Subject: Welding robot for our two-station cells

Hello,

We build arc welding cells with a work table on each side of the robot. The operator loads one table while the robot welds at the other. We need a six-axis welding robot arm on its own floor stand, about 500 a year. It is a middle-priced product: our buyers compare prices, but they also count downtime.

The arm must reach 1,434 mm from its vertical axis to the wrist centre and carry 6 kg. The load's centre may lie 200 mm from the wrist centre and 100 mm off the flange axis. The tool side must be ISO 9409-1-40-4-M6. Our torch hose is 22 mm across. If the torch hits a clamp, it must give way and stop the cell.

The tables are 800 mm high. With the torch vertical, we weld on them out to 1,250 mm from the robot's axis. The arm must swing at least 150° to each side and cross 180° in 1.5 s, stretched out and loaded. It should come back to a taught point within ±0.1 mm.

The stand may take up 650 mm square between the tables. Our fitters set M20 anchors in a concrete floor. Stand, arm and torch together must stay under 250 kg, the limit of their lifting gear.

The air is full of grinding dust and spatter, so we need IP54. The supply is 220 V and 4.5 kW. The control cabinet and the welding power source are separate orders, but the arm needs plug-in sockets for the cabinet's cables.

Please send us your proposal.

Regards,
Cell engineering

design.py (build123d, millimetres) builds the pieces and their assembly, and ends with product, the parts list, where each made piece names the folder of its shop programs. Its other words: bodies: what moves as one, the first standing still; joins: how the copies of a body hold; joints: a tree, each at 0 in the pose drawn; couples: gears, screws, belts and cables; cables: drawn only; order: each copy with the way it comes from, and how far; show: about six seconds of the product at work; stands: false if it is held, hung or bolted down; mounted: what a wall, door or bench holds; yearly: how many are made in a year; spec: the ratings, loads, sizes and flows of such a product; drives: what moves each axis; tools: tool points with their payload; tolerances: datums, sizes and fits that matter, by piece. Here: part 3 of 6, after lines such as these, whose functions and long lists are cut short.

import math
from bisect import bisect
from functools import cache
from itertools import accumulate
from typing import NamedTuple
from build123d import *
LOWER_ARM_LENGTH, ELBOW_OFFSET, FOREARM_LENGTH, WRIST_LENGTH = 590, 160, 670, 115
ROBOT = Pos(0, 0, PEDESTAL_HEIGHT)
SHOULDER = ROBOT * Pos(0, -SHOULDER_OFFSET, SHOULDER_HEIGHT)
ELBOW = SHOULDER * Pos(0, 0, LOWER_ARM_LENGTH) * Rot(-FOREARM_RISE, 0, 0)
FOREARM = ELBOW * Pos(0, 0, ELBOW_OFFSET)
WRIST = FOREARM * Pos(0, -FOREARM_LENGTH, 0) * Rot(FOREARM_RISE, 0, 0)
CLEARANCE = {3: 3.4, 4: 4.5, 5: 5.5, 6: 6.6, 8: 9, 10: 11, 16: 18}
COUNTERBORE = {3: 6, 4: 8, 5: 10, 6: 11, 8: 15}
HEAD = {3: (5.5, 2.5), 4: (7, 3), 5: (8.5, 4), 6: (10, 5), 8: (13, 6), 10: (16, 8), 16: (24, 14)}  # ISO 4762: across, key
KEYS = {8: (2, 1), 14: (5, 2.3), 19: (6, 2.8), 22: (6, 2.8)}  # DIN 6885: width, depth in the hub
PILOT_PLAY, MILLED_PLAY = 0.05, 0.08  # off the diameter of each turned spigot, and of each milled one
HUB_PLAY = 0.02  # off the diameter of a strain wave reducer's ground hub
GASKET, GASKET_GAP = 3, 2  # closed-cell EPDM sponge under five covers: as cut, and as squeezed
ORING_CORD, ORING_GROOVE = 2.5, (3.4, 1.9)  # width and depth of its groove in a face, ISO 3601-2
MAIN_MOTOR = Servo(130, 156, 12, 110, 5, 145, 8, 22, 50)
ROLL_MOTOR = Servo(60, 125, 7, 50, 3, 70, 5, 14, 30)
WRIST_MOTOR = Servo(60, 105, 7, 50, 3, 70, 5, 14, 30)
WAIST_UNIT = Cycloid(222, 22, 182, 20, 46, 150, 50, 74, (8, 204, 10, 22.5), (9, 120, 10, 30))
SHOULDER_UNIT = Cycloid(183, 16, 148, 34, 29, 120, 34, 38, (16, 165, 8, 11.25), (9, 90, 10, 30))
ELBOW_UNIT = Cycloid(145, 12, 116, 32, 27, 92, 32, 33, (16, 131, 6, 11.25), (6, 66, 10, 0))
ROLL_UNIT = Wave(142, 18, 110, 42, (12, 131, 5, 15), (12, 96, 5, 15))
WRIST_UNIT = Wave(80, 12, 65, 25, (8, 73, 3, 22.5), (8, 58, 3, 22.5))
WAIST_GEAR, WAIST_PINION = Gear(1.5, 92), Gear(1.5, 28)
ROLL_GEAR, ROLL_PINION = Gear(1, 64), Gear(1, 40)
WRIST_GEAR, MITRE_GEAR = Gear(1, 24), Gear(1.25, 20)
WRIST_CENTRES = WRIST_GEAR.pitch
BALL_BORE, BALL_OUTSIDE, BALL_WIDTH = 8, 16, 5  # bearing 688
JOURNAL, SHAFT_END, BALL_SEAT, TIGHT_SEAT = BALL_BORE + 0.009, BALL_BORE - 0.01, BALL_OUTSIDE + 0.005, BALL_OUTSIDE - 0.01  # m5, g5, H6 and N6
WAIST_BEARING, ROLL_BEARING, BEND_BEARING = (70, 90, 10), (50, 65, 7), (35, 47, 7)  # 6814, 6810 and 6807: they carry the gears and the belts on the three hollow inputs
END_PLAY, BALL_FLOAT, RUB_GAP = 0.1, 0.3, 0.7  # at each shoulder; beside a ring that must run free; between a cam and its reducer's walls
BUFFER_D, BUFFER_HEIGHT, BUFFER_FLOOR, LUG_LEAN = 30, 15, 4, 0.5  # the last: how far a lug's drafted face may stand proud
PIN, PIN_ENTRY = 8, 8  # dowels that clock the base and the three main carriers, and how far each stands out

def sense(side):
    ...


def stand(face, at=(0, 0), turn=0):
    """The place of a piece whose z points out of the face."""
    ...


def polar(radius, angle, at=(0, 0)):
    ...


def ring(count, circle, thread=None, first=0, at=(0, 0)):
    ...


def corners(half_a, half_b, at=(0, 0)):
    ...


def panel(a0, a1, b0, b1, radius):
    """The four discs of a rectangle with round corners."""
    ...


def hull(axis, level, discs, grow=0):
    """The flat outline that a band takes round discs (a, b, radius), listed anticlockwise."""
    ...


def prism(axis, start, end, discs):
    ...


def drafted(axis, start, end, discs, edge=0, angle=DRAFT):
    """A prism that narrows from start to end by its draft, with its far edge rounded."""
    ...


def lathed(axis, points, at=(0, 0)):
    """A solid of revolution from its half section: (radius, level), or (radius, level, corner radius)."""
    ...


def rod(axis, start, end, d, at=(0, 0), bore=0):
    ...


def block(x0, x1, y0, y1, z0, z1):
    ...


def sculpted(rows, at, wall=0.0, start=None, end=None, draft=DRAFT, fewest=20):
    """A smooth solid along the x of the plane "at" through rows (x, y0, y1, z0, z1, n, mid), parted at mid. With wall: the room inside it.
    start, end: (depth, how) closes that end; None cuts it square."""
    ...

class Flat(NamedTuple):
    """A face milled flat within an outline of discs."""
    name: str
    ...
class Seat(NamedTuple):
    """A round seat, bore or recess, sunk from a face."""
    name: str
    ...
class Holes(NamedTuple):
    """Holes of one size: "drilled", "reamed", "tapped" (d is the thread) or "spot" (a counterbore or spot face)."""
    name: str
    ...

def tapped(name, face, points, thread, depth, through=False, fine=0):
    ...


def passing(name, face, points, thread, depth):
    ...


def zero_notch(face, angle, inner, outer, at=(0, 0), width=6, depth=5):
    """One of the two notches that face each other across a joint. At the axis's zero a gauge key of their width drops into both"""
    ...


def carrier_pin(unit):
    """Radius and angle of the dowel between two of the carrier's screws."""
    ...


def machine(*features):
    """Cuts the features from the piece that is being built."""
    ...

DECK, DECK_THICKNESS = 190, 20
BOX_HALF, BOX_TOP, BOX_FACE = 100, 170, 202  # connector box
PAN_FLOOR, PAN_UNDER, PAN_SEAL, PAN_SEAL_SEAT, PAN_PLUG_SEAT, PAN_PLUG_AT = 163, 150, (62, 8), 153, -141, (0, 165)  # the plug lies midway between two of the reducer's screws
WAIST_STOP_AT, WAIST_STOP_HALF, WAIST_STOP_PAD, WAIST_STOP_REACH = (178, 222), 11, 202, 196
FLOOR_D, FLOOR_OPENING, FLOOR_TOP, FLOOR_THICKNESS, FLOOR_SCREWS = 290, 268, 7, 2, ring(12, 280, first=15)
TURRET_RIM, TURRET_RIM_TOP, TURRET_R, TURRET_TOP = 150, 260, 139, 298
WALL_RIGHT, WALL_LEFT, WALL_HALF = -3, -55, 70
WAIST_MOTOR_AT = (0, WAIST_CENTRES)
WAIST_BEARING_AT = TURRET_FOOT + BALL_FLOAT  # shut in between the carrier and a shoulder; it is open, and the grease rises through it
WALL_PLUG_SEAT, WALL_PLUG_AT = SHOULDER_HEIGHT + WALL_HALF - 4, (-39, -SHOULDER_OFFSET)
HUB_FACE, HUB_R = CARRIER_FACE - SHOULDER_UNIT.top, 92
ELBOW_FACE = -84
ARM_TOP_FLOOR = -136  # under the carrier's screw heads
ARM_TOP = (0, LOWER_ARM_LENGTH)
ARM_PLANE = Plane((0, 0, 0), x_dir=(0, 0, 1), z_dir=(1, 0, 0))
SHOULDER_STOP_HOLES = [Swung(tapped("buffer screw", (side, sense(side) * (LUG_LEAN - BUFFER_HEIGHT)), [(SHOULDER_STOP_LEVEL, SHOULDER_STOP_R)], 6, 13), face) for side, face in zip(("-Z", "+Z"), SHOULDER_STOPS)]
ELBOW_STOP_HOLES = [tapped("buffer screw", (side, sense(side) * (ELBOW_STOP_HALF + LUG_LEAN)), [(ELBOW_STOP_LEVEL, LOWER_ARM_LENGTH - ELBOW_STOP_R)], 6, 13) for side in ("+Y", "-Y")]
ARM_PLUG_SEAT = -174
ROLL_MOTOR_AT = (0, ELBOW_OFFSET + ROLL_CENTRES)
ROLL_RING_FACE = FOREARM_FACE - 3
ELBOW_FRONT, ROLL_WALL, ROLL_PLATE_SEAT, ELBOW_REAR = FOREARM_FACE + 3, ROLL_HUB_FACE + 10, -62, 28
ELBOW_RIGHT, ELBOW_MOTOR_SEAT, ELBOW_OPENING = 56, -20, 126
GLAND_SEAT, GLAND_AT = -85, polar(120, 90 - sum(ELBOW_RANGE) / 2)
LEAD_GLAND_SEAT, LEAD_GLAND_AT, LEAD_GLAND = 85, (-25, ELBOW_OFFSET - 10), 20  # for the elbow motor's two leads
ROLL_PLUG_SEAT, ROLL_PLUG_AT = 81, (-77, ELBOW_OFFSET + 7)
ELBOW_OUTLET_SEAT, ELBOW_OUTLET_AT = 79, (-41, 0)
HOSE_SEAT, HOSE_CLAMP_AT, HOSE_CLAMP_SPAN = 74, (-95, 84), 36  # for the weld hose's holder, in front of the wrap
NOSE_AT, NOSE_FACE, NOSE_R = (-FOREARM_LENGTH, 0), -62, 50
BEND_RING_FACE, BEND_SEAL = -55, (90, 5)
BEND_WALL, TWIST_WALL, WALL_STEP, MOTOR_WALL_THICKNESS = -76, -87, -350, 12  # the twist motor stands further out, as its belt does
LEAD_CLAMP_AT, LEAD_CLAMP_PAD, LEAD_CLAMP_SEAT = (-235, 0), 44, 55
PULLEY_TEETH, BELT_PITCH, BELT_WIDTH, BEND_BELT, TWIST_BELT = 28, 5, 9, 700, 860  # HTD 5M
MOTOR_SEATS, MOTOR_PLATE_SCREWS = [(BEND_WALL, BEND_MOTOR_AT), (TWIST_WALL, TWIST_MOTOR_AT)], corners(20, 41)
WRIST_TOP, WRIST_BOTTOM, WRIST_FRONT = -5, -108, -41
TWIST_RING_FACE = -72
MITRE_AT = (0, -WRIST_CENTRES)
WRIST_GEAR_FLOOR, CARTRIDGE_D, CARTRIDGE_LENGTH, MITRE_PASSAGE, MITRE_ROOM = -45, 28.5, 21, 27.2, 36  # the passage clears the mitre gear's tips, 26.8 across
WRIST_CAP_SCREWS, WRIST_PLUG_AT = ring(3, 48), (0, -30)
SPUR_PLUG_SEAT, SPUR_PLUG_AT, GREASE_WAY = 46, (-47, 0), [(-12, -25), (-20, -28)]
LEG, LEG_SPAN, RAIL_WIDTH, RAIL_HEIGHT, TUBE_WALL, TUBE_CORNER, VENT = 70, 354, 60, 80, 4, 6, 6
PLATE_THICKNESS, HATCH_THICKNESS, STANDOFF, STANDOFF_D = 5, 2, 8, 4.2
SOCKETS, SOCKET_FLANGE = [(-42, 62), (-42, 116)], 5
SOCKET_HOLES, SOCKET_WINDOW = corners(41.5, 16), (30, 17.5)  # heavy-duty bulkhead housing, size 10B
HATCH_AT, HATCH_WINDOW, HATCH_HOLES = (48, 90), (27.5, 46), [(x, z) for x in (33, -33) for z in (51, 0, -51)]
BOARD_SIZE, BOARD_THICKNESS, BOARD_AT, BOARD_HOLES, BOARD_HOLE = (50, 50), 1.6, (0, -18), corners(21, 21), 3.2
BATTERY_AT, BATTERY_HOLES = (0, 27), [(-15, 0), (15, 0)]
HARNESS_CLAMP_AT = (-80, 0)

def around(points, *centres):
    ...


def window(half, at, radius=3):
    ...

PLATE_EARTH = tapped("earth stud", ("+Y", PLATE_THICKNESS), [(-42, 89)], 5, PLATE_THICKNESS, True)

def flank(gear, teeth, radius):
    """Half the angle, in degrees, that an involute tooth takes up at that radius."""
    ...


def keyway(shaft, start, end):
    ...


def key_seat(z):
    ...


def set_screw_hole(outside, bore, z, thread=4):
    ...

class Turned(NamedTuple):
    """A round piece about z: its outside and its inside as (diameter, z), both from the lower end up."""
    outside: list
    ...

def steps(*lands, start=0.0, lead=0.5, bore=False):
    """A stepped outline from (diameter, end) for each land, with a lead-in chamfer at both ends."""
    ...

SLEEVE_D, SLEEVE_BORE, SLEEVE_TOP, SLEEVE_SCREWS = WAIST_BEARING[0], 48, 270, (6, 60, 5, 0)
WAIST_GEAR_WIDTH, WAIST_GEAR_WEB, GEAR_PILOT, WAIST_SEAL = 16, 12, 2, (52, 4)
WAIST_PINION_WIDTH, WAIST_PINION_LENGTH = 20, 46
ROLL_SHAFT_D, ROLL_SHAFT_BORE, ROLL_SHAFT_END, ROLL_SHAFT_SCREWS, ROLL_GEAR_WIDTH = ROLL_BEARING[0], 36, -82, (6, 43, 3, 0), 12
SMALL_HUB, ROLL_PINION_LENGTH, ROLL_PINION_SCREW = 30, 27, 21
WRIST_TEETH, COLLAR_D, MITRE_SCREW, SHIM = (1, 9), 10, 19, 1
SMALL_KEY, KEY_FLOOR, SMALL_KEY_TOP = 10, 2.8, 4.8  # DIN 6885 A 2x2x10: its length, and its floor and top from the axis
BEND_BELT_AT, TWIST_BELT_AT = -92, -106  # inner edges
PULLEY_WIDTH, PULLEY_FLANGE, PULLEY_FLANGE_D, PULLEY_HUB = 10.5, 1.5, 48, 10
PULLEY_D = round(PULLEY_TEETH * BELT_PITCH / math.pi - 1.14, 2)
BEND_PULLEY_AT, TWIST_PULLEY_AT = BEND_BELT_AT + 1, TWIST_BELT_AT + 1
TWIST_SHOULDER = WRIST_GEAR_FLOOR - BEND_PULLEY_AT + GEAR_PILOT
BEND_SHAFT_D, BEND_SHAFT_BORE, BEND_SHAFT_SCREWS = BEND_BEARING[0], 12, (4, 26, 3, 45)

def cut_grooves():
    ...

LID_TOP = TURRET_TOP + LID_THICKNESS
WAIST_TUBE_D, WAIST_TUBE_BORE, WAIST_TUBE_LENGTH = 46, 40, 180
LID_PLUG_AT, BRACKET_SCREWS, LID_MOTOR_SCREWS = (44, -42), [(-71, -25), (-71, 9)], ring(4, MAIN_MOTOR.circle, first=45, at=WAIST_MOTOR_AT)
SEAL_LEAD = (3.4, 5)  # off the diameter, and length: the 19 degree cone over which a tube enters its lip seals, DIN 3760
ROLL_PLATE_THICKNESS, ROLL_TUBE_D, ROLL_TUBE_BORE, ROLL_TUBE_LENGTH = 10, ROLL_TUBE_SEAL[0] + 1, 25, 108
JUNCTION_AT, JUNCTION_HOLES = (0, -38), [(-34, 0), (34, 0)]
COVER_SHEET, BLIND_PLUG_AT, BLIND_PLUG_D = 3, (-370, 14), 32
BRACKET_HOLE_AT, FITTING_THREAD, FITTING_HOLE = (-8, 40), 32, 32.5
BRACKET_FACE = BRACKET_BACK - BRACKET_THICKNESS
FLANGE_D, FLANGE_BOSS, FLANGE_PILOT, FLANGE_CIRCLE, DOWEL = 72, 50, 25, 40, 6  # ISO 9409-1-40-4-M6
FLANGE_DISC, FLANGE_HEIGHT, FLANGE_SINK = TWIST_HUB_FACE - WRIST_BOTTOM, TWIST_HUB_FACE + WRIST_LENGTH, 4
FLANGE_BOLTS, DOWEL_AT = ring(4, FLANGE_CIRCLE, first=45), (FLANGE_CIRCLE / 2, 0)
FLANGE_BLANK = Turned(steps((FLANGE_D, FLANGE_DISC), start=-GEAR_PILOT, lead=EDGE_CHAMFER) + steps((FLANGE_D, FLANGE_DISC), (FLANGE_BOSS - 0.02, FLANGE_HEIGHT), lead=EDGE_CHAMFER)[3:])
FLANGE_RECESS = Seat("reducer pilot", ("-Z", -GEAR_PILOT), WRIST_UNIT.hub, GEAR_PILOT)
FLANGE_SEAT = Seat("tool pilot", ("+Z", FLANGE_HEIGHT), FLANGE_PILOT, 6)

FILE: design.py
FLANGE_HOLES = [
    Holes("counterbores", ("+Z", FLANGE_DISC), ring(*WRIST_UNIT.hub_screws), COUNTERBORE[3], FLANGE_SINK, "spot"),
    passing("hub screws", ("+Z", FLANGE_DISC), ring(*WRIST_UNIT.hub_screws), 3, FLANGE_DISC),
    zero_notch(("+Z", FLANGE_DISC), 270, 30, 39, width=4, depth=2),
    tapped("tool screws", ("+Z", FLANGE_HEIGHT), FLANGE_BOLTS, 6, 10),
    Holes("dowel", ("+Z", FLANGE_HEIGHT), [DOWEL_AT], DOWEL, 7, "reamed")]
ADAPTER_D, ADAPTER_LENGTH, ADAPTER_GRIP, SENSOR_PILOT, SENSOR_SCREWS = 56, 24, 12, 16, (4, 34, 4, 0)
ADAPTER_BLANK = Turned(steps((FLANGE_PILOT - PILOT_PLAY, 0), (ADAPTER_D, ADAPTER_LENGTH), start=-5), steps((SENSOR_PILOT, ADAPTER_LENGTH), start=-5, bore=True))
ADAPTER_UNDER = [
    Holes("counterbores", ("+Z", ADAPTER_LENGTH), FLANGE_BOLTS, COUNTERBORE[6], ADAPTER_LENGTH - ADAPTER_GRIP, "spot"),
    passing("flange screws", ("+Z", ADAPTER_LENGTH), FLANGE_BOLTS, 6, ADAPTER_LENGTH),
    tapped("sensor screws", ("+Z", ADAPTER_LENGTH), ring(*SENSOR_SCREWS), 4, 9)]
ADAPTER_DOWEL = Holes("dowel", ("-Z", 0), [DOWEL_AT], DOWEL - 0.02, 6.5, "reamed")
# The mounting screws hold only the sensor's housing. The torch hangs on its sprung plate, which tilts in a crash until it meets the housing's rim
SENSOR_D, SENSOR_LENGTH, SENSOR_GRIP, SENSOR_RIM, SENSOR_PLATE, SENSOR_PIVOT, SENSOR_BALL, SENSOR_TILT = 45, 34, 12, 21, 10, 14, 18, 8
# The holder insulates the torch: its socket is blind, and its screws lie deep in their counterbores. A spigot and a dowel locate it on the sensor;
# the torch seats on its mouth, is clocked by a pin
HOLDER_D, HOLDER_LENGTH, HOLDER_FLOOR, HOLDER_GRIP, HOLDER_SPIGOT, HOLDER_SCREWS = 45, 42, 14, 10, 12, (4, 32, 4, 45)
HOLDER_PIN, HOLDER_PIN_AT, TORCH_SHANK, TORCH_PIN, TORCH_PIN_AT = 4, polar(10, 45), 20, 5, (-16, 0)
STRAP_SEAT, STRAP_HALF, STRAP_SPAN, STRAP_SCREWS, STRAP_THICKNESS = 20, 7, (12, 70), (21, 34, 62), 3
HOLDER_BLANK = Turned(steps((HOLDER_SPIGOT - PILOT_PLAY, 0), (HOLDER_D, HOLDER_LENGTH), start=-3),
                      [(0, -3), (0, HOLDER_FLOOR), (TORCH_SHANK, HOLDER_FLOOR), *steps((TORCH_SHANK, HOLDER_LENGTH), bore=True)[2:]])
HOLDER_MOUTH = [
    Holes("counterbores", ("+Z", HOLDER_LENGTH), ring(*HOLDER_SCREWS), COUNTERBORE[4], HOLDER_LENGTH - HOLDER_GRIP, "spot"),
    passing("sensor screws", ("+Z", HOLDER_GRIP), ring(*HOLDER_SCREWS), 4, HOLDER_GRIP),
    Holes("torch pin", ("+Z", HOLDER_LENGTH), [TORCH_PIN_AT], TORCH_PIN, 8, "reamed")]
HOLDER_BACK = Holes("dowel", ("-Z", 0), [HOLDER_PIN_AT], HOLDER_PIN, 7, "reamed")
HOLDER_FRONT = [
    Flat("strap seat", ("+Y", STRAP_SEAT), panel(-14, 14, STRAP_SPAN[0] - 4, HOLDER_LENGTH + 6, 4)),
    passing("torch screws", ("+Y", STRAP_SEAT), [(0, z) for z in STRAP_SCREWS[:2]], 5, STRAP_SEAT - TORCH_SHANK / 2 + 1)]
STRAP_OUTLINE, STRAP_HOLES = panel(-STRAP_HALF, STRAP_HALF, *STRAP_SPAN, 3), passing("torch screws", ("+Y", STRAP_THICKNESS), [(0, z) for z in STRAP_SCREWS], 5, STRAP_THICKNESS)
SENSOR_AT = -WRIST_LENGTH - ADAPTER_LENGTH
HOLDER_AT = SENSOR_AT - SENSOR_LENGTH
TORCH_AT, TORCH_X, TORCH_NECK = HOLDER_AT - HOLDER_LENGTH, -12, 28
GUIDE_AT, NOZZLE_AT, NOZZLE_LENGTH = -335, -418, 30
GUIDE_OUTLINE, GUIDE_HEIGHT, GUIDE_SLIT, GUIDE_HALF = panel(-19, 27, -18, 18, 2), 44, 1.5, 18

GUIDE_SCREWS, GUIDE_SINK, GUIDE_WIRE_AT = [(20.5, 14), (20.5, 34)], 5, (13, 14)
GUIDE_BORE = Seat("neck seat", ("+Z", GUIDE_HEIGHT), TORCH_NECK, GUIDE_HEIGHT + 1)
GUIDE_WIRE = Holes("wire liner", ("+Z", GUIDE_HEIGHT), [GUIDE_WIRE_AT], 4, GUIDE_HEIGHT, through=True)
GUIDE_HOLES = [
    Holes("counterbores", ("-Y", -GUIDE_HALF), GUIDE_SCREWS, COUNTERBORE[4], GUIDE_SINK, "spot"),
    Holes("clamp screws", ("-Y", -GUIDE_HALF), GUIDE_SCREWS, CLEARANCE[4], GUIDE_HALF - GUIDE_SLIT / 2, through=True),
    tapped("clamp screws", ("-Y", GUIDE_SLIT / 2), GUIDE_SCREWS, 4, 10)]


def make_tool_flange():
    with BuildPart() as flange:
        revolve(FLANGE_BLANK.half_section())
        machine(FLANGE_RECESS, FLANGE_SEAT, *FLANGE_HOLES)
    return flange.part


def make_tool_adapter():
    with BuildPart() as adapter:
        revolve(ADAPTER_BLANK.half_section())
        machine(*ADAPTER_UNDER, ADAPTER_DOWEL)
    return adapter.part


def make_torch_holder():
    with BuildPart() as holder:
        revolve(HOLDER_BLANK.half_section())
        machine(*HOLDER_MOUTH, HOLDER_BACK, *HOLDER_FRONT)
    return holder.part


def make_torch_strap():
    with BuildPart() as strap:
        extrude(hull("Y", 0, STRAP_OUTLINE), STRAP_THICKNESS, (0, 1, 0))
        machine(STRAP_HOLES)
    return strap.part


def make_wire_guide_clamp():
    with BuildPart() as clamp:
        extrude(hull("Z", 0, GUIDE_OUTLINE), GUIDE_HEIGHT, (0, 0, 1))
        add(block(0, 30, -GUIDE_SLIT / 2, GUIDE_SLIT / 2, 0, GUIDE_HEIGHT), mode=Mode.SUBTRACT)
        machine(GUIDE_BORE, GUIDE_WIRE, *GUIDE_HOLES)
    return clamp.part


# ---------------------------------------------------------------- Bought: fasteners, bearings and seals
def hexagon(across, start, end):
    return Solid.extrude(Face(Wire.make_polygon([(*polar(across / math.sqrt(3), 60 * k), start) for k in range(6)])), (0, 0, end - start))


@cache
def make_screw(standard, thread, length):
    """ISO 4762 cap screw, ISO 7380 button head screw, or set screw: ISO 4026 with a flat point, ISO 4027 with a cone."""
    (head, key), r, tip = HEAD[thread], thread / 2, 0.375 * thread if standard == "ISO4027" else min(0.12 * thread, 0.6)
    if standard == "ISO4762":
        top, crown = thread, [(r, 0), (head / 2, 0), (head / 2, 0.9 * thread), (head / 2 - 0.09 * thread, thread)]
    elif standard == "ISO7380":
        rim = (0.95 if thread < 6 else 0.875) * thread
        top, key, crown = 0.55 * thread, 0.63 * thread, [(r, 0), (rim, 0), (rim, 0.08 * thread), (0.9 * rim, 0.22 * thread), (0.39 * thread, 0.55 * thread)]
    else:
        top, key, crown = 0, r, [(r, 0)]
    with BuildPart() as screw:
        add(lathed("Z", [(0, -length), (r - tip, -length), (r, tip - length), *crown, (0, top)]))
        add(hexagon(key, top - (0.55 * top or r), top), mode=Mode.SUBTRACT)
    return screw.part


@cache
def make_ring(bore, outside, height):
    with BuildPart() as part:
        with BuildSketch():
            Circle(outside / 2)
            if bore:
                Circle(bore / 2, mode=Mode.SUBTRACT)
        extrude(amount=height)
    return part.part


@cache
def make_dowel(d, length):
    with BuildPart() as dowel:
        revolve(Turned(steps((d, length), lead=d / 10)).half_section())
    return dowel.part


@cache
def make_small_key():
    with BuildPart() as key:
        add(prism("X", KEY_FLOOR, SMALL_KEY_TOP, key_seat(0).discs))
    return key.part


def make_thin_bearing_ring(size, outer):
    bore, outside, width = size
    race = bore + (outside - bore) / 3
    return make_ring(race + 0.4, outside, width) if outer else make_ring(bore, race, width)


@cache
def make_lip_seal(bore, outside, width, squeeze=0):
    r, big = bore / 2, outside / 2
    with BuildPart() as seal:
        add(lathed("Z", [(r + 0.5, 0), (big, 0), (big, width), (big - 1.3, width), (big - 1.3, 1.5), (r + 2, 1.5), (r + 2, width - 1), (r - squeeze, width - 1.5), (r - squeeze, width - 2.5)]))
    return seal.part


ORING_AT = -5


def make_o_ring(bore, cord=ORING_CORD):
    with BuildPart() as o_ring:
        Torus((bore + cord) / 2, cord / 2)
    return o_ring.part


@cache
def make_grease_plug():
    with BuildPart() as plug:  # DIN 908 M10x1
        add(lathed("Z", [(0, -8), (4.5, -8), (5, -7.5), (5, 0), (7, 0), (7, 3), (0, 3)]))
        add(hexagon(5, -2, 3), mode=Mode.SUBTRACT)
    return plug.part


@cache
def make_buffer():
    with BuildPart() as buffer:
        add(lathed("Z", [(CLEARANCE[6] / 2, 0), (BUFFER_D / 2, 0), (BUFFER_D / 2, BUFFER_HEIGHT, 2), (6, BUFFER_HEIGHT), (6, BUFFER_FLOOR), (CLEARANCE[6] / 2, BUFFER_FLOOR)]))
    return buffer.part


# ---------------------------------------------------------------- Bought: servo motors
STATOR_END, BRAKE_END, POWER_PLUG, ENCODER_PLUG = 0.58, 0.76, 0.8, 0.93  # shares of the length


def motor_outline(motor, z):
    """The square frame with its corners relieved for the screws, and grooves along its sides."""
    with BuildSketch(Plane.XY.offset(z)) as outline:
        RectangleRounded(motor.frame, motor.frame, motor.frame / 16)
        relief = motor.frame - motor.circle / math.sqrt(2) + HEAD[motor.screw][0] + 3
        with Locations(corners(motor.frame / 2, motor.frame / 2)):
            RectangleRounded(relief, relief, HEAD[motor.screw][0] / 2, mode=Mode.SUBTRACT)
        with PolarLocations(motor.frame / 2, 4):
            with Locations((0, motor.frame * 0.21), (0, -motor.frame * 0.21)):
                Rectangle(motor.frame / 40, motor.frame / 28, mode=Mode.SUBTRACT)
    return outline.sketch


def motor_plug(motor, share):
    """Where a lead leaves its right-angle plug: the mouth, and the plug's diameter."""
    if motor.frame > 60:
        d = motor.frame / 5
        return Vector(motor.frame / 4, motor.frame / 2 + 0.7 * d, -(2 * share - 1) * motor.length + 8), d
    return Vector(10, 23, -share * motor.length - 3), 11


def shaft_thread(motor):
    return tapped("end screw", ("+Z", motor.shaft_length), [(0, 0)], 8 if motor.shaft > 20 else 6 if motor.shaft > 15 else 5, 0.85 * motor.shaft)


@cache
def make_motor_stator(motor):
    length, journal = motor.length, motor.shaft + 4.06
    with BuildPart() as stator:
        extrude(motor_outline(motor, -STATOR_END * length), STATOR_END * length - motor.flange, (0, 0, 1))
        add(prism("Z", -motor.flange, 0, window((motor.frame / 2, motor.frame / 2), (0, 0), motor.frame / 14)))
        add(rod("Z", 0, motor.pilot_height, motor.pilot - PILOT_PLAY))
        add([rod("Z", -length, motor.pilot_height, journal), rod("Z", -0.52 * length, -0.14 * length, motor.frame / 2 + 1)], mode=Mode.SUBTRACT)
        machine(passing("screws", ("+Z", 0), ring(4, motor.circle, first=45), motor.screw, motor.flange))
    return stator.part


@cache
def make_rating_plate():
    with BuildPart() as plate:
        add(prism("X", -MAIN_MOTOR.frame / 2, -MAIN_MOTOR.frame / 2 - 0.5, panel(-24, 24, -68, -14, 2)))
    return plate.part


@cache
def make_motor_brake(motor):
    with BuildPart() as brake:
        extrude(motor_outline(motor, -BRAKE_END * motor.length), (BRAKE_END - STATOR_END) * motor.length, (0, 0, 1))
        add([rod("Z", -motor.length, 0, motor.shaft + 5), rod("Z", -0.66 * motor.length - 2.3, -0.66 * motor.length + 2.3, 0.6 * motor.frame + 2)], mode=Mode.SUBTRACT)
    return brake.part


@cache
def make_motor_encoder(motor):
    start, end = -motor.length, -BRAKE_END * motor.length
    with BuildPart() as cap:
        if motor is MAIN_MOTOR:
            extrude(motor_outline(motor, start + 5), end - start - 5, (0, 0, 1))
        add(drafted("Z", end, start, [(0, 0, motor.frame * (0.4 if motor.frame > 60 else 0.3))], 2))
        for share in (POWER_PLUG, ENCODER_PLUG):
            mouth, d = motor_plug(motor, share)
            add(rod("X", -0.6 * d, mouth.X, d, (mouth.Y, mouth.Z)))
            add(block(-0.45 * d, 0.45 * d, motor.frame / 2 if mouth.Z > end - d else motor.frame / 4, mouth.Y, mouth.Z - 0.45 * d, mouth.Z + 0.45 * d) if motor.frame > 60 else
                block(-0.45 * d, 0.45 * d, 12, mouth.Y, mouth.Z - 0.3 * d, mouth.Z + 0.3 * d))
        if motor.frame > 60:  # lead channel to the power plug
            add(block(-8, 8, motor.frame / 2, motor.frame / 2 + 4, motor_plug(motor, ENCODER_PLUG)[0].Z, motor_plug(motor, POWER_PLUG)[0].Z))
            add(block(-8, 8, motor.frame / 4, motor.frame / 2 + 4, motor_plug(motor, ENCODER_PLUG)[0].Z - 6, end - 1))
        add(rod("Z", -0.94 * motor.length, end, 0.44 * motor.frame), mode=Mode.SUBTRACT)
    return cap.part


@cache
def make_motor_rotor(motor):
    length, (width, depth), shoulder = motor.length, KEYS[motor.shaft], motor.pilot_height + 1
    lands = [(0.4 * motor.frame, -0.88 * length), (motor.shaft / 2, -BRAKE_END * length), (motor.shaft + 4, -0.66 * length - 2), (0.6 * motor.frame, -0.66 * length + 2),
             (motor.shaft + 4, -0.52 * length + 0.3), (motor.frame / 2, -0.14 * length - 0.3), (motor.shaft + 4, shoulder), (motor.shaft - 0.01, motor.shaft_length)]
    with BuildPart() as rotor:
        revolve(Turned(steps(*lands, start=-0.9 * length)).half_section())
        add(block(motor.shaft / 2 - 2, motor.shaft / 2 + depth - 0.3, 0.01 - width / 2, width / 2 - 0.01, shoulder + 1, motor.shaft_length - 2))  # its key
        machine(shaft_thread(motor))
    return rotor.part


# ---------------------------------------------------------------- Bought: cycloidal reducers, insides
MAIN_BEARING_WIDTH, DISC_WIDTH, OUTPUT_SEAL, LIP_SQUEEZE = 12, 11, 10, 0.7
WAIST_INPUT_BEARING, WAIST_INPUT_BEARING_AT = (60, WAIST_UNIT.bore, 10), 2 - WAIST_UNIT.below  # the unit's own, at the foot of its input sleeve


def carrier_threads(unit):
    return tapped("output screws", ("+Z", unit.top), ring(*unit.carrier_screws), unit.carrier_screws[2], 18, True)


def disc_zone(unit):
    return 14 - unit.below, unit.top - 22


def make_cycloid_case(unit):
    low, high = disc_zone(unit)
    groove = [(unit.body - PILOT_PLAY, ORING_AT - 1.7), (unit.body - 4, ORING_AT + 1.7), (unit.body - PILOT_PLAY, 0)]
    with BuildPart() as case:
        revolve(Turned(steps(*groove, (unit.flange, unit.flange_height), (unit.body, unit.above), start=-unit.below),
                       steps((unit.carrier + 12, low), (unit.carrier + 4, high), (unit.carrier + 12, high + MAIN_BEARING_WIDTH), (unit.carrier + OUTPUT_SEAL, unit.above), start=-unit.below, lead=0)).half_section())
        machine(passing("case screws", ("+Z", unit.flange_height), ring(*unit.case_screws), unit.case_screws[2], unit.flange_height))
        if unit is SHOULDER_UNIT:  # guard over the input stage, with windows for the grease
            add(lathed("Z", [(9, -unit.below - 2.5), (unit.body / 2 - 2, -unit.below - 2.5), (unit.body / 2 - 2, -unit.below), (unit.carrier / 2 + 6, -unit.below), (unit.carrier / 2 + 6, -unit.below - 0.5), (9, -unit.below - 0.5)]))
            add([rod("Z", -unit.below - 3, -unit.below, 36, at) for at in ring(6, 84)], mode=Mode.SUBTRACT)
    return case.part


def make_output_seal(unit):
    return make_lip_seal(unit.carrier, unit.carrier + OUTPUT_SEAL, unit.above - disc_zone(unit)[1] - MAIN_BEARING_WIDTH - 0.5, LIP_SQUEEZE)


def carrier_pins(unit):
    """Three posts and three crankshafts, in turn."""
    return [(at, unit.carrier * (0.14 if k % 2 else 0.1)) for k, at in enumerate(ring(6, unit.carrier_screws[1]))]


def make_cycloid_carrier(unit):
    low, high = disc_zone(unit)
    seat, ledge = unit.carrier - 12.04, [(unit.bore - 6, WAIST_INPUT_BEARING_AT)] * (unit is WAIST_UNIT)
    with BuildPart() as carrier:
        revolve(Turned(steps((unit.carrier, low - MAIN_BEARING_WIDTH - 0.05), (seat, high + MAIN_BEARING_WIDTH + 0.05), (unit.carrier - PILOT_PLAY, unit.top), start=-unit.below),
                       steps(*ledge, (unit.bore, unit.top), start=-unit.below, lead=0)).half_section())
        add(rod("Z", low, high, unit.carrier), mode=Mode.SUBTRACT)
        add([rod("Z", low, high, d, at) for at, d in carrier_pins(unit)])
        if unit is WAIST_UNIT:  # ways for the grease, beside the input sleeve
            add([rod("Z", -unit.below, unit.top, 8, at) for at in ring(3, unit.bore + 7, first=90)], mode=Mode.SUBTRACT)
        machine(carrier_threads(unit), Holes("dowel", ("+Z", unit.top), [polar(*carrier_pin(unit))], PIN - 0.02, PIN_ENTRY, "reamed"))
    return carrier.part


@cache
def make_cycloid_disc(unit):
    with BuildPart() as disc:
        add(make_ring(unit.bore + 12, unit.carrier + 3.5, DISC_WIDTH))
        add([rod("Z", 0, DISC_WIDTH, d + 3 * (k % 2), at) for k, (at, d) in enumerate(carrier_pins(unit))], mode=Mode.SUBTRACT)
    return disc.part


def make_main_bearing(unit):
    return make_ring(unit.carrier - 12, unit.carrier + 12, MAIN_BEARING_WIDTH)


SLEEVE_THREADS = tapped("gear screws", ("+Z", SLEEVE_TOP - DECK), ring(*SLEEVE_SCREWS), 5, 12)


def make_waist_sleeve():
    (low, high), (foot, _, width), shoulder = disc_zone(WAIST_UNIT), WAIST_INPUT_BEARING, WAIST_BEARING_AT - DECK
    lands = [(foot - 0.02, WAIST_INPUT_BEARING_AT + width + END_PLAY), (foot + 4, low + RUB_GAP), (WAIST_UNIT.bore + 10, high - RUB_GAP), (SLEEVE_D + INPUT_SHOULDER, shoulder),
             (SLEEVE_D + 0.01, shoulder + WAIST_BEARING[2]), (SLEEVE_D - PILOT_PLAY, SLEEVE_TOP - DECK)]
    with BuildPart() as sleeve:
        revolve(Turned(steps(*lands, start=-WAIST_UNIT.below),
                       steps((SLEEVE_BORE, SLEEVE_TOP - DECK), start=-WAIST_UNIT.below, bore=True)).half_section())
        machine(SLEEVE_THREADS)
    return sleeve.part


SHOULDER_INPUT, ELBOW_INPUT = (35, 115), (30, 76)  # diameter under the seal, and end from the motor's face


def make_input_gear(motor, size):
    (d, end), start = size, motor.pilot_height + 1
    with BuildPart() as gear:
        revolve(Turned(steps((d, end), start=start), steps((motor.shaft, motor.shaft_length + 1), (CLEARANCE[shaft_thread(motor).d], end), start=start, bore=True)).half_section())
        add(keyway(motor.shaft, start, motor.shaft_length), mode=Mode.SUBTRACT)
    return gear.part


# ---------------------------------------------------------------- Bought: strain wave reducers, insides
def wave_sizes(unit):
    """Diameters of the flexspline's sleeve and of the crossed roller bearing, inside and outside."""
    return round(0.56 * unit.ring), unit.hub - 8, unit.hub + 3


def hub_threads(unit):
    return tapped("hub screws", ("+Z", unit.height), ring(*unit.hub_screws), unit.hub_screws[2], 2.2 * unit.hub_screws[2], True)


# Each hollow input runs in its unit's own ball bearing at one end, and in a thin bearing in the casting at the other, beside its gear or pulley.
ROLL_INPUT_BEARING, BEND_INPUT_BEARING, INPUT_SHOULDER = (ROLL_SHAFT_D, 62, 6), (BEND_SHAFT_D, 44, 5), 3


def make_flexspline(unit, shaft, bearing=None, neck=0):
    sleeve, _, race = wave_sizes(unit)
    with BuildPart() as flexspline:
        add(lathed("Z", [(shaft / 2 + 0.03, 0), (unit.ring / 2 - 0.5, 0), ((unit.ring - PILOT_PLAY) / 2, 0.5), ((unit.ring - PILOT_PLAY) / 2, unit.ring_height), (unit.hub / 2 + 0.2, unit.ring_height),
                         (unit.hub / 2 + 0.2, unit.ring_height - 2), (race / 2, unit.ring_height - 2), (race / 2, 3), (sleeve / 2 + 0.6, 3), (sleeve / 2 + 0.6, unit.height - 5), (sleeve / 2, unit.height - 5),
                         (sleeve / 2, 3), (shaft / 2 + 0.03, 3)]))
        if bearing:
            add(rod("Z", 3, 3 + bearing[2], sleeve + 0.5, bore=bearing[1]))
        if neck:
            add(rod("Z", -neck, 0, 26, bore=shaft + 0.06))
        machine(passing("ring screws", ("+Z", unit.ring_height), ring(*unit.ring_screws), unit.ring_screws[2], unit.ring_height))
    return flexspline.part


def make_circular_spline(unit, shaft):
    sleeve, race, _ = wave_sizes(unit)
    with BuildPart() as spline:
        add(lathed("Z", [(sleeve / 2 + 0.9, 3.5), (race / 2 - 0.02, 3.5), (race / 2 - 0.02, unit.ring_height - 1.95), ((unit.hub - HUB_PLAY) / 2, unit.ring_height - 1.95),
                         ((unit.hub - HUB_PLAY) / 2, unit.height - 0.5), (unit.hub / 2 - 0.5, unit.height), (shaft / 2 + 0.03, unit.height), (shaft / 2 + 0.03, unit.height - 4.5), (sleeve / 2 + 0.9, unit.height - 4.5)]))
        machine(hub_threads(unit))
    return spline.part


def make_crossed_roller(unit):
    return make_ring(*wave_sizes(unit)[1:], unit.ring_height - 5)


ROLL_SHAFT_THREADS = tapped("gear screws", ("+Z", ROLL_SHAFT_END - ROLL_RING_FACE), ring(*ROLL_SHAFT_SCREWS), 3, 8)
BEND_SHAFT_THREADS = tapped("pulley screws", ("+Z", BEND_RING_FACE - BEND_PULLEY_AT + GEAR_PILOT), ring(*BEND_SHAFT_SCREWS), 3, 8)


def cam_lands(unit, shaft):
    return (shaft + INPUT_SHOULDER, unit.height / 2), (wave_sizes(unit)[0] - 0.2, unit.height - 4.5 - RUB_GAP)


def make_hollow_generator(unit, bore, own_bearing, thin_bearing, threads):
    shaft, shoulder, end = thin_bearing[0], unit.height + BALL_FLOAT, threads.face[1]
    with BuildPart() as generator:
        revolve(Turned(steps((shaft - 0.02, 3 + own_bearing[2] + END_PLAY), *cam_lands(unit, shaft), (shaft + INPUT_SHOULDER, shoulder), (shaft + 0.01, shoulder + thin_bearing[2]), (shaft - 0.02, end), start=0.5, lead=0.4),
                       steps((bore, end), start=0.5, lead=0)).half_section())
        machine(threads)
    return generator.part


def make_twist_generator():
    shoulder = -TWIST_NECK - 1
    with BuildPart() as generator:
        revolve(Turned(steps((SHAFT_END, shoulder), (COLLAR_D - 0.02, 3.1), *cam_lands(WRIST_UNIT, COLLAR_D), (COLLAR_D + 7, WRIST_UNIT.height - 4.6), (COLLAR_D - 0.02, WRIST_UNIT.height - 1),
                             start=shoulder - 14, lead=0.4)).half_section())
        machine(key_seat(FOLLOWER_KEY))
    return generator.part


# ---------------------------------------------------------------- Bought: mitre gears, motor pulleys and belts
MITRE_FACE, MITRE_HUB, MITRE_BACK = 6, 20, 23
TWIST_NECK = -WRIST_CENTRES - MITRE_BACK - SHIM - 1 - TWIST_RING_FACE
FOLLOWER_KEY = -TWIST_NECK - 8
MITRE_THREAD = tapped("set screw", ("+X", MITRE_HUB / 2), [(0, MITRE_SCREW)], 4, (MITRE_HUB - BALL_BORE) / 2 + 1, True)
MOTOR_PULLEY = Turned([(SMALL_HUB, -PULLEY_HUB - PULLEY_FLANGE), (SMALL_HUB, -PULLEY_FLANGE), (PULLEY_FLANGE_D, -PULLEY_FLANGE), (PULLEY_FLANGE_D, 0), (PULLEY_D, 0), (PULLEY_D, PULLEY_WIDTH)],
                      steps((WRIST_MOTOR.shaft, PULLEY_WIDTH), start=-PULLEY_HUB - PULLEY_FLANGE, bore=True))
MOTOR_PULLEY_HOLE = set_screw_hole(SMALL_HUB, WRIST_MOTOR.shaft, -PULLEY_FLANGE - PULLEY_HUB / 2)


@cache
def make_mitre_gear():
    """The apex of its pitch cone is the origin, and the hub lies toward +z."""
    r, m, root2 = MITRE_GEAR.pitch / 2, MITRE_GEAR.module, math.sqrt(2)
    cone, teeth = r * root2, MITRE_GEAR.teeth * root2
    toe = 1 - MITRE_FACE / cone
    heel = lambda h: (r + h / root2, r - h / root2)
    gap = [(h, (cone + h) * math.radians(180 / teeth - flank(MITRE_GEAR, teeth, cone + h)) + 0.03) for h in (-1.25 * m, -0.7 * m, -0.3 * m, 0.1 * m, 0.6 * m, 1.2 * m)]
    outline = [Vector(heel(h)[0], side * w, heel(h)[1]) for side in (1, -1) for h, w in gap[::side]]
    with BuildPart() as gear:
        front = heel(-1.6 * m)
        add(lathed("Z", [(BALL_BORE / 2, front[1] * toe), (front[0] * toe, front[1] * toe), (heel(m)[0] * toe, heel(m)[1] * toe), heel(m), (MITRE_HUB / 2, 2 * r - MITRE_HUB / 2), (MITRE_HUB / 2, MITRE_BACK),
                         (BALL_BORE / 2, MITRE_BACK)]))
        add(keyway(BALL_BORE, 0, MITRE_BACK), mode=Mode.SUBTRACT)
        space = Solid.make_loft([Wire.make_polygon([p * f for p in outline]) for f in (toe - 0.08, 1.05)], ruled=True)
        add([space.rotate(Axis.Z, 360 * (k + 0.5) / MITRE_GEAR.teeth) for k in range(MITRE_GEAR.teeth)], mode=Mode.SUBTRACT)
        machine(MITRE_THREAD)
    return gear.part


def make_motor_pulley():
    with BuildPart() as pulley:
        revolve(MOTOR_PULLEY.half_section())
        cut_grooves()
        add(keyway(WRIST_MOTOR.shaft, -PULLEY_HUB - PULLEY_FLANGE, PULLEY_WIDTH), mode=Mode.SUBTRACT)
        machine(MOTOR_PULLEY_HOLE)
    return pulley.part


def make_belt(span):
    with BuildPart() as belt:
        with BuildSketch():
            with Locations((span / 2, 0)):
                SlotCenterToCenter(span, PULLEY_D + 3.4)
                SlotCenterToCenter(span, PULLEY_D, mode=Mode.SUBTRACT)
        extrude(amount=BELT_WIDTH)
    return belt.part


# ---------------------------------------------------------------- Bought: electrics, dress and torch
CONDUIT_D, CLAMP_HALF, FITTING_LENGTH, FITTING_BORE = 34, 23, 28, 26
FITTING_NUT, FITTING_BEND, FITTING_SOCKET = 8, 26, 18  # the upper fitting turns a right angle of that radius
BATTERY_THREADS = tapped("hatch screws", ("-Z", 0), BATTERY_HOLES, 3, 4.5, True)
SENSOR_THREADS = tapped("holder screws", ("+Z", SENSOR_LENGTH), ring(*HOLDER_SCREWS), 4, SENSOR_PLATE, True)
TORCH_HEAD, TORCH_LUG_END = 6, STRAP_SPAN[1]
TORCH_THREADS = [tapped("shank screws", ("+Y", TORCH_SHANK / 2), [(0, z) for z in STRAP_SCREWS[:2]], 5, 14), tapped("strap screw", ("+Y", STRAP_SEAT), [(0, STRAP_SCREWS[2])], 5, 11)]
LEAD_CLAMP_FOOT, HARNESS_CLAMP, WRIST_LEAD_CLAMP, LEAD_CLAMP_WIDTH = 12, 40, 18, 14  # stand-off under the bore, the two bores, width
LEAD_CLAMP_THREAD = tapped("foot screw", ("-Z", 0), [(0, 0)], 5, 7)
JUNCTION_FLANGE, JUNCTION_HEIGHT = 4, 26
JUNCTION_IN, JUNCTION_OUT = corners(6.5, 5.5, (-14, 0)), corners(6.5, 5.5, (14, 0))
LEAD_GLAND_LENGTH, LEAD_GLAND_WAYS, WRAP_LEADS = 22, [(3.5, 0), (-3, 0)], (118, -36)
# Leads in the waist tube, as (place, diameter): eight to the upper arm in a ring, and four to the two main motors
BUNDLE_AT, BUNDLE_R, SMALL_LEADS, MAIN_LEADS = (-7, 0), 8.6, (6, 5), [((8, 13), 8), ((15, 4), 6), ((8, -13), 8), ((15, -4), 6)]
HOSE_D, HOSE_CLAMP_HALF, CLAMP_WIDTH, LUG_THICKNESS, LUG_LENGTH = 22, 15, 22, 1, 16
HOSE_LINE = (HOSE_SEAT + HOSE_CLAMP_HALF, HOSE_CLAMP_AT[1])  # the hose runs straight through the wrap to its holder
TORCH_INLET, TORCH_INLET_ANGLE, TORCH_INLET_LENGTH = (TORCH_X, 0, -275), 45, 150
TORCH_CLIPS, TORCH_CLIP_WIDTH = (68, 112), 9  # along the inlet
SMALL_BUNDLE = [(at, d) for at, d in zip(ring(8, 2 * BUNDLE_R), 4 * SMALL_LEADS)]
WRIST_BUNDLE, GROMMET_MOUTH = list(zip(corners(4, -4), sorted(2 * SMALL_LEADS, reverse=True))), 12


@cache
def make_base_socket():
    with BuildPart() as socket:  # bulkhead housing 10B with its insert and locking pegs
        add(prism("Z", 0, SOCKET_FLANGE, window((46.5, 21.5), (0, 0), 4)))
        add(prism("Z", SOCKET_FLANGE, 28, window((36, 21.5), (0, 0), 5)))
        add(prism("Z", -14, 0, window((28.5, 16.5), (0, 0), 3)))
        add(prism("Z", 14, 28, window((32, 17.5), (0, 0), 3)), mode=Mode.SUBTRACT)
        add([rod("Z", 14, 24, 2.5, (x, y)) for x in range(-24, 25, 8) for y in (-9, 0, 9)])
        add([rod("Y", -25, -21, 8, (x, 16)) for x in (-22, 22)] + [rod("Y", 21, 25, 8, (x, 16)) for x in (-22, 22)])
        machine(passing("screws", ("+Z", SOCKET_FLANGE), SOCKET_HOLES, 4, SOCKET_FLANGE))
    return socket.part


def make_battery():
    with BuildPart() as pack:  # two ER14505 cells in their holder
        add(prism("Z", 0, 9, window((26.5, 16), (0, 0), 2)))
        add([rod("X", -25, 25, 14.5, (y, 12.5)) for y in (-7.6, 7.6)])
        machine(BATTERY_THREADS)
    return pack.part


def make_conduit_fitting():
    with BuildPart() as fitting:
        add(hexagon(42, 0, FITTING_NUT))
        add(lathed("Z", [(0, -12), (FITTING_THREAD / 2, -12), (FITTING_THREAD / 2, 4), (20.5, 4), (20.5, FITTING_LENGTH, 2), (0, FITTING_LENGTH)]))
        add([rod("Z", -12, FITTING_LENGTH, FITTING_BORE), rod("Z", FITTING_LENGTH - FITTING_SOCKET, FITTING_LENGTH, CONDUIT_D + 0.5)], mode=Mode.SUBTRACT)
    return fitting.part


def make_conduit_elbow():
    mouth, axis = FITTING_BEND + FITTING_SOCKET + 2, (0, FITTING_NUT + FITTING_BEND)
    bend = lambda d: Solid.revolve(hull("Z", FITTING_NUT, [(0, 0, d / 2)]), 90, Axis((FITTING_BEND, 0, FITTING_NUT), (0, 1, 0)))
    with BuildPart() as fitting:
        add([hexagon(42, 0, FITTING_NUT), rod("Z", -12, 0, FITTING_THREAD), bend(CONDUIT_D), rod("X", FITTING_BEND, mouth, 41, axis)])
        add([rod("Z", -12, FITTING_NUT, FITTING_BORE), bend(FITTING_BORE), rod("X", FITTING_BEND, mouth, FITTING_BORE, axis), rod("X", mouth - FITTING_SOCKET, mouth, CONDUIT_D + 0.5, axis)], mode=Mode.SUBTRACT)
    return fitting.part


def make_lock_nut():
    with BuildPart() as nut:
        add(hexagon(40, 0, 6))
        Hole(FITTING_THREAD / 2)
    return nut.part


@cache
def make_clamp_half(bore, height, span):
    with BuildPart() as half:
        add(prism("Y", -CLAMP_WIDTH / 2, CLAMP_WIDTH / 2, panel(-span / 2 - 8, span / 2 + 8, 0, height, 2)))
        add(rod("Y", -CLAMP_WIDTH, CLAMP_WIDTH, bore, (0, height)), mode=Mode.SUBTRACT)
        machine(passing("screws", ("+Z", height), [(span / 2, 0), (-span / 2, 0)], 5, height))
    return half.part


def make_earth_lug():
    with BuildPart() as lug:
        add(prism("Z", 0, LUG_THICKNESS, [(0, 0, 5), (8, 0, 2)]))
        add(rod("X", 7, LUG_LENGTH, 4.4, (0, 2.2)))
        Hole(5.3 / 2)
    return lug.part


def split_seal(bore, leads, length, oversize=0.04):
    with BuildPart() as seal:
        with BuildSketch():
            Circle((1 + oversize) * bore / 2)
            for at, d in leads:
                with Locations(at):
                    Circle(d / 2, mode=Mode.SUBTRACT)
        extrude(amount=-length)
    return seal.part


def make_harness_seal():
    """It shuts the waist tube's upper end, and holds the leads so that they twist below it"""
    return split_seal(WAIST_TUBE_BORE, MAIN_LEADS + [(around([at], BUNDLE_AT)[0], d) for at, d in SMALL_BUNDLE], 12)


@cache
def make_conduit_seal():
    """It shuts an end of the conduit, and grips the leads there"""
    return split_seal(FITTING_BORE, SMALL_BUNDLE, 10)


def make_roll_tube_seal():
    """It shuts the roll tube's rear end, and grips the leads so that no twist reaches their plugs"""
    return split_seal(ROLL_TUBE_BORE, WRIST_BUNDLE, 12, 0.08)


def make_cable_grommet(tube_d, tube_bore):
    """A bell mouth on a cable tube's free end, where the leads twist"""
    bore, tube = tube_bore / 2, (tube_d - 2) / 2  # 1 under the tube, stretched on
    with BuildPart() as grommet:
        add(lathed("Z", [(tube, 8), (tube, SEAL_LEAD[1]), (tube - SEAL_LEAD[0] / 2, 0), (bore, 0), (bore, -GROMMET_MOUTH, 5), (tube + 4, -GROMMET_MOUTH, 1), (tube + 4, 8)]))
    return grommet.part


def make_lead_clamp(bore):
    with BuildPart() as clamp:
        add([rod("X", -LEAD_CLAMP_WIDTH / 2, LEAD_CLAMP_WIDTH / 2, bore + 6, (0, LEAD_CLAMP_FOOT + bore / 2), bore), rod("Z", 0, LEAD_CLAMP_FOOT - 0.5, LEAD_CLAMP_WIDTH - 1)])
        machine(LEAD_CLAMP_THREAD)
    return clamp.part


def make_lead_gland():
    with BuildPart() as gland:
        add([hexagon(24, 0, 5), hexagon(24, 8, 17)])
        add(lathed("Z", [(0, -9), (LEAD_GLAND / 2, -9), (LEAD_GLAND / 2, LEAD_GLAND_LENGTH, 3), (0, LEAD_GLAND_LENGTH)]))
        add([rod("Z", -9, 8, 15), *(rod("Z", 8, LEAD_GLAND_LENGTH, d, at) for at, d in zip(LEAD_GLAND_WAYS, SMALL_LEADS))], mode=Mode.SUBTRACT)
    return gland.part


def make_junction_block():
    with BuildPart() as junction:  # with its eight plugs in
        add([prism("Z", 0, JUNCTION_FLANGE, window((39, 11), (0, 0), 5)), prism("Z", JUNCTION_FLANGE, 14, window((28, 11), (0, 0), 2))])
        add([rod("Z", 14, JUNCTION_HEIGHT, 10, at) for at in JUNCTION_IN + JUNCTION_OUT])
        machine(passing("screws", ("+Z", JUNCTION_FLANGE), JUNCTION_HOLES, 4, JUNCTION_FLANGE))
    return junction.part


def make_blind_grommet():
    with BuildPart() as grommet:
        add(lathed("Z", [(0, -1), (13, -1), (13, -5), (BLIND_PLUG_D / 2 + 0.2, -5), (BLIND_PLUG_D / 2 + 1.5, -COVER_SHEET), (BLIND_PLUG_D / 2, -COVER_SHEET), (BLIND_PLUG_D / 2, 0), (20, 0), (19, 2), (0, 3)]))
    return grommet.part


# height, front, rear, left, right, fullness, widest line
WRAP_ROWS = [(-140, -22, 22, 76, 100, 2.2, 88), (-128, -48, 48, 62, 120, 2.3, 88), (-100, -70, 70, 50, 138, 2.6, 88), (-65, -80, 80, 44, 144, 3, 88), (-48, -78, 78, 44, 141, 3, 88), (-20, -85, 85, 44, 152, 3, 88),
             (20, -85, 85, 44, 151, 3, 88), (55, -78, 78, 48, 146, 3, 90), (85, -66, 66, 62, 140, 2.6, 96), (108, -46, 46, 76, 128, 2.3, 99), (120, -18, 18, 88, 110, 2.2, 99)]

def make_elbow_wrap():
    with BuildPart() as room:
        add(sculpted(WRAP_ROWS, ARM_PLANE, 3, draft=0))
        split(bisect_by=Plane.YZ.offset(ELBOW_RIGHT + 2))
    with BuildPart() as wrap:
        add(sculpted(WRAP_ROWS, ARM_PLANE, draft=0))
        split(bisect_by=Plane.YZ.offset(ELBOW_RIGHT))
        add([room.part, rod("X", ELBOW_RIGHT, ELBOW_RIGHT + 8, ELBOW_OPENING)], mode=Mode.SUBTRACT)
        add([rod("Y", -100, 100, HOSE_D + 3, HOSE_LINE), rod("Z", 60, 130, 20, WRAP_LEADS)], mode=Mode.SUBTRACT)  # where the hose and the leads pass
    return wrap.part


def make_collision_sensor():
    with BuildPart() as sensor:
        revolve(Turned(steps((SENSOR_PILOT - PILOT_PLAY, 0), (SENSOR_D, 8), (SENSOR_D - 2, 11), (SENSOR_D, SENSOR_RIM), start=-3)).half_section())
        with Locations((0, 0, SENSOR_PIVOT)):
            Sphere(SENSOR_BALL / 2 + 0.03, mode=Mode.SUBTRACT)
        machine(Seat("throat", ("+Z", SENSOR_RIM), 13, SENSOR_RIM - SENSOR_PIVOT, lead=0), passing("screws", ("+Z", SENSOR_RIM), ring(*SENSOR_SCREWS), 4, SENSOR_RIM),
                Holes("counterbores", ("+Z", SENSOR_RIM), ring(*SENSOR_SCREWS), COUNTERBORE[4], SENSOR_RIM - SENSOR_GRIP, "spot"))
    return sensor.part


def make_sensor_plate():
    with BuildPart() as plate:
        revolve(Turned(steps((SENSOR_BALL / 2, SENSOR_LENGTH - SENSOR_PLATE), (SENSOR_D - 1, SENSOR_LENGTH - 5), (SENSOR_D + 4, SENSOR_LENGTH), start=SENSOR_PIVOT)).half_section())
        with Locations((0, 0, SENSOR_PIVOT)):
            Sphere(SENSOR_BALL / 2)
        add(rod("Z", SENSOR_LENGTH, SENSOR_LENGTH + 6, HOLDER_PIN - 0.02, HOLDER_PIN_AT))
        machine(Seat("holder pilot", ("+Z", SENSOR_LENGTH), HOLDER_SPIGOT, 3.5), SENSOR_THREADS,
                Holes("ways for the mounting screws", ("+Z", SENSOR_LENGTH), ring(*SENSOR_SCREWS), HEAD[4][0] + 0.5, SENSOR_PLATE, through=True))
    return plate.part


def torch_inlet():
    return Pos(*TORCH_INLET) * Rot(0, TORCH_INLET_ANGLE, 0)


@cache
def make_torch_head():
    """The torch's metal end, about the holder: shank, clocking pin, seating plate and a lug for the strap."""
    with BuildPart() as head:
        revolve(Turned(steps((TORCH_SHANK - PILOT_PLAY, HOLDER_LENGTH + 1), start=HOLDER_FLOOR + 2)).half_section())
        add(rod("Z", HOLDER_LENGTH - 6, HOLDER_LENGTH, TORCH_PIN - 0.02, TORCH_PIN_AT))
        add(prism("Z", HOLDER_LENGTH, HOLDER_LENGTH + TORCH_HEAD, [(0, 0, STRAP_SEAT), (TORCH_X - 2, 0, STRAP_SEAT)]))
        add(block(-STRAP_HALF, STRAP_HALF, 4, STRAP_SEAT, HOLDER_LENGTH, TORCH_LUG_END))
        machine(*TORCH_THREADS)
    return head.part


def make_torch_body():
    with BuildPart() as torch:
        add(lathed("Z", [(0, TORCH_AT - TORCH_HEAD), (21, TORCH_AT - TORCH_HEAD, 2), (19, -262), (15, GUIDE_AT + GUIDE_HEIGHT), (TORCH_NECK / 2, GUIDE_AT + GUIDE_HEIGHT), (TORCH_NECK / 2, NOZZLE_AT), (0, NOZZLE_AT)],
                   (TORCH_X, 0)))
        add(torch_inlet() * lathed("Z", [(0, 0), (12, 0), (15, 30), (15, 80), (17, 80, 1.5), (17, 110, 1.5), (15, 110), (15, 124), (12, 124), (12, TORCH_INLET_LENGTH), (0, TORCH_INLET_LENGTH)]))
        add(block(-STRAP_HALF, STRAP_HALF, -STRAP_SEAT - 5, -4, HOLDER_AT - TORCH_LUG_END, TORCH_AT), mode=Mode.SUBTRACT)
    return torch.part


@cache
def make_torch_clip():
    with BuildPart() as clip:  # a worm-drive clip
        add([rod("Z", 0, TORCH_CLIP_WIDTH, 31.6, bore=30), rod("X", -9, 9, 7, (-18.8, TORCH_CLIP_WIDTH / 2))])
    return clip.part


def make_torch_nozzle():
    with BuildPart() as nozzle:
        add(lathed("Z", [(8, 0), (TORCH_NECK / 2, 0), (TORCH_NECK / 2, NOZZLE_LENGTH - 5), (11, NOZZLE_LENGTH), (8, NOZZLE_LENGTH)]))
    return nozzle.part


# ---------------------------------------------------------------- Where the drives sit
WAIST_SEAT = ROBOT * stand(("+Z", DECK))
SHOULDER_SEAT = SHOULDER * stand(("+X", HUB_FACE))
ELBOW_SEAT, ELBOW_CARRIER_SEAT = ELBOW * stand(("-X", ELBOW_FACE)), SHOULDER * stand(("-X", ELBOW_FACE), ARM_TOP)
ROLL_SEAT = FOREARM * stand(("+Y", ROLL_RING_FACE))
BEND_SEAT, BEND_HUB_SEAT = WRIST * stand(("-X", BEND_RING_FACE)), FOREARM * stand(("-X", BEND_RING_FACE), NOSE_AT)
TWIST_SEAT = WRIST * stand(("-Z", TWIST_RING_FACE))
ROLL_MOTOR_FACE = ROLL_PLATE_SEAT + ROLL_PLATE_THICKNESS
WAIST_DRIVE = ROBOT * stand(("-Z", LID_TOP), WAIST_MOTOR_AT, -90)
SHOULDER_DRIVE = SHOULDER * stand(("-X", WALL_RIGHT))
ELBOW_DRIVE = ELBOW * stand(("-X", ELBOW_MOTOR_SEAT), turn=180)
ROLL_DRIVE = ELBOW * stand(("-Y", ROLL_MOTOR_FACE), ROLL_MOTOR_AT, 180)
BEND_DRIVE, TWIST_DRIVE = (FOREARM * stand(("-X", wall), at, -90) for wall, at in MOTOR_SEATS)
WAIST_SHAFT = WAIST_DRIVE * Rot(0, 0, 180 / WAIST_PINION.teeth)  # each pinion stands half a tooth on
ROLL_SHAFT = ROLL_DRIVE * Rot(0, 0, 180 / ROLL_PINION.teeth)
TURN_OVER = Rot(180, 0, 0)
WAIST_PINION_PLACE = WAIST_SHAFT * Pos(0, 0, MAIN_MOTOR.pilot_height + 1 + WAIST_PINION_LENGTH) * TURN_OVER
ROLL_PINION_PLACE = ROLL_SHAFT * Pos(0, 0, ROLL_MOTOR.pilot_height + 1 + ROLL_PINION_LENGTH) * TURN_OVER
BEND_MOTOR_PULLEY, TWIST_MOTOR_PULLEY = BEND_DRIVE * Pos(0, 0, BEND_WALL - BEND_BELT_AT - 0.5), TWIST_DRIVE * Pos(0, 0, TWIST_WALL - TWIST_BELT_AT - 0.5)
TWIST_SHAFT = WRIST * stand(("-X", WRIST_GEAR_FLOOR), turn=180 / WRIST_GEAR.teeth)
TWIST_PULLEY_PLACE = TWIST_SHAFT * Pos(0, 0, WRIST_GEAR_FLOOR - TWIST_PULLEY_AT)
BEND_PULLEY_PLACE = FOREARM * stand(("-X", BEND_PULLEY_AT), NOSE_AT)
MITRE_SHAFT = WRIST * stand(("-X", WRIST_GEAR_FLOOR), MITRE_AT)
MITRE_DRIVER = WRIST * stand(("-X", 0), MITRE_AT)
MITRE_FOLLOWER = WRIST * stand(("-Z", -WRIST_CENTRES), turn=180 / MITRE_GEAR.teeth)
TWIST_INPUT = TWIST_SEAT * Rot(0, 0, 180 / MITRE_GEAR.teeth)
BALL_BEARINGS = [MITRE_SHAFT * Pos(0, 0, -BALL_WIDTH), MITRE_SHAFT * Pos(0, 0, -CARTRIDGE_LENGTH), TWIST_SHAFT * Pos(0, 0, -BALL_WIDTH), TWIST_SHAFT * Pos(0, 0, TWIST_SHOULDER)]
SHIMS = [MITRE_DRIVER * Pos(0, 0, MITRE_BACK), MITRE_FOLLOWER * Pos(0, 0, MITRE_BACK), TWIST_SHAFT * Pos(0, 0, TWIST_SHOULDER + BALL_WIDTH)]
ROLL_BEARING_PLACE, BEND_BEARING_PLACE = ROLL_SEAT * Pos(0, 0, ROLL_UNIT.height + BALL_FLOAT), BEND_HUB_SEAT * Pos(0, 0, WRIST_UNIT.height + BALL_FLOAT)
CARRIER_DOWELS = [seat * Pos(*polar(*carrier_pin(unit)), unit.top - PIN_ENTRY) for seat, unit in ((WAIST_SEAT, WAIST_UNIT), (SHOULDER_SEAT, SHOULDER_UNIT), (ELBOW_CARRIER_SEAT, ELBOW_UNIT))]
BUFFERS = [*(ROBOT * stand((side, sense(side) * WAIST_STOP_HALF), WAIST_STOP_AT) for side in ("+X", "-X")),
           *(SHOULDER * Rot(angle, 0, 0) * stand(holes.face, holes.points[0]) * Pos(0, 0, -LUG_LEAN) for holes, angle in SHOULDER_STOP_HOLES),
           *(SHOULDER * stand(holes.face, holes.points[0]) * Pos(0, 0, -LUG_LEAN) for holes in ELBOW_STOP_HOLES)]
GREASE_PLUGS = [ROBOT * stand(("-X", PAN_PLUG_SEAT), PAN_PLUG_AT), ROBOT * stand(("+Z", LID_TOP), LID_PLUG_AT),
                SHOULDER * stand(("-X", ARM_PLUG_SEAT)), ROBOT * stand(("+Z", WALL_PLUG_SEAT), WALL_PLUG_AT),
                SHOULDER * stand(("-X", ARM_TOP_FLOOR), ARM_TOP), ELBOW * stand(("+Y", ELBOW_OUTLET_SEAT), ELBOW_OUTLET_AT),
                ELBOW * stand(("-X", -ROLL_PLUG_SEAT), ROLL_PLUG_AT), ELBOW * stand(("+X", ROLL_PLUG_SEAT), ROLL_PLUG_AT),
                WRIST * stand(("+Y", SPUR_PLUG_SEAT), SPUR_PLUG_AT), WRIST * stand(("-Y", WRIST_FRONT), WRIST_PLUG_AT)]  # inlet and outlet of waist, shoulder, elbow, roll and wrist
HOSE_CLAMP = ELBOW * stand(("+X", HOSE_SEAT), HOSE_CLAMP_AT, 90)
TOOL = WRIST * stand(("-Z", -WRIST_LENGTH))
HOLDER = WRIST * stand(("-Z", HOLDER_AT))
TORCH_END = WRIST * torch_inlet()
GUIDE = WRIST * Pos(TORCH_X, 0, GUIDE_AT)
PLATE = ROBOT * Pos(0, BOX_FACE + GASKET_GAP, 0)
EARTH_LUG = PLATE * stand(("-Y", 0), PLATE_EARTH.points[0])
HATCH = PLATE * Pos(HATCH_AT[0], PLATE_THICKNESS + GASKET_GAP, HATCH_AT[1])
BOARD = HATCH * stand(("-Y", HATCH_THICKNESS - STANDOFF), BOARD_AT)
LID = ROBOT * Pos(0, 0, TURRET_TOP)
BRACKET = ROBOT * Pos(0, 0, LID_TOP)
FITTINGS = [BRACKET * stand(("-X", BRACKET_FACE), BRACKET_HOLE_AT), ELBOW * stand(("-X", GLAND_SEAT), GLAND_AT, -75)]
LEAD_GLAND_PLACE = ELBOW * stand(("+X", LEAD_GLAND_SEAT), LEAD_GLAND_AT)
JUNCTION = FOREARM * stand(("+Y", ROLL_MOTOR_FACE), JUNCTION_AT)
HARNESS_CLAMP_PLACE, WRIST_LEAD_CLAMP_PLACE = ROBOT * stand(("+Z", FLOOR_TOP), HARNESS_CLAMP_AT, 90), FOREARM * stand(("-X", LEAD_CLAMP_PAD), LEAD_CLAMP_AT, 90)
LEGS = corners(LEG_SPAN / 2, LEG_SPAN / 2)
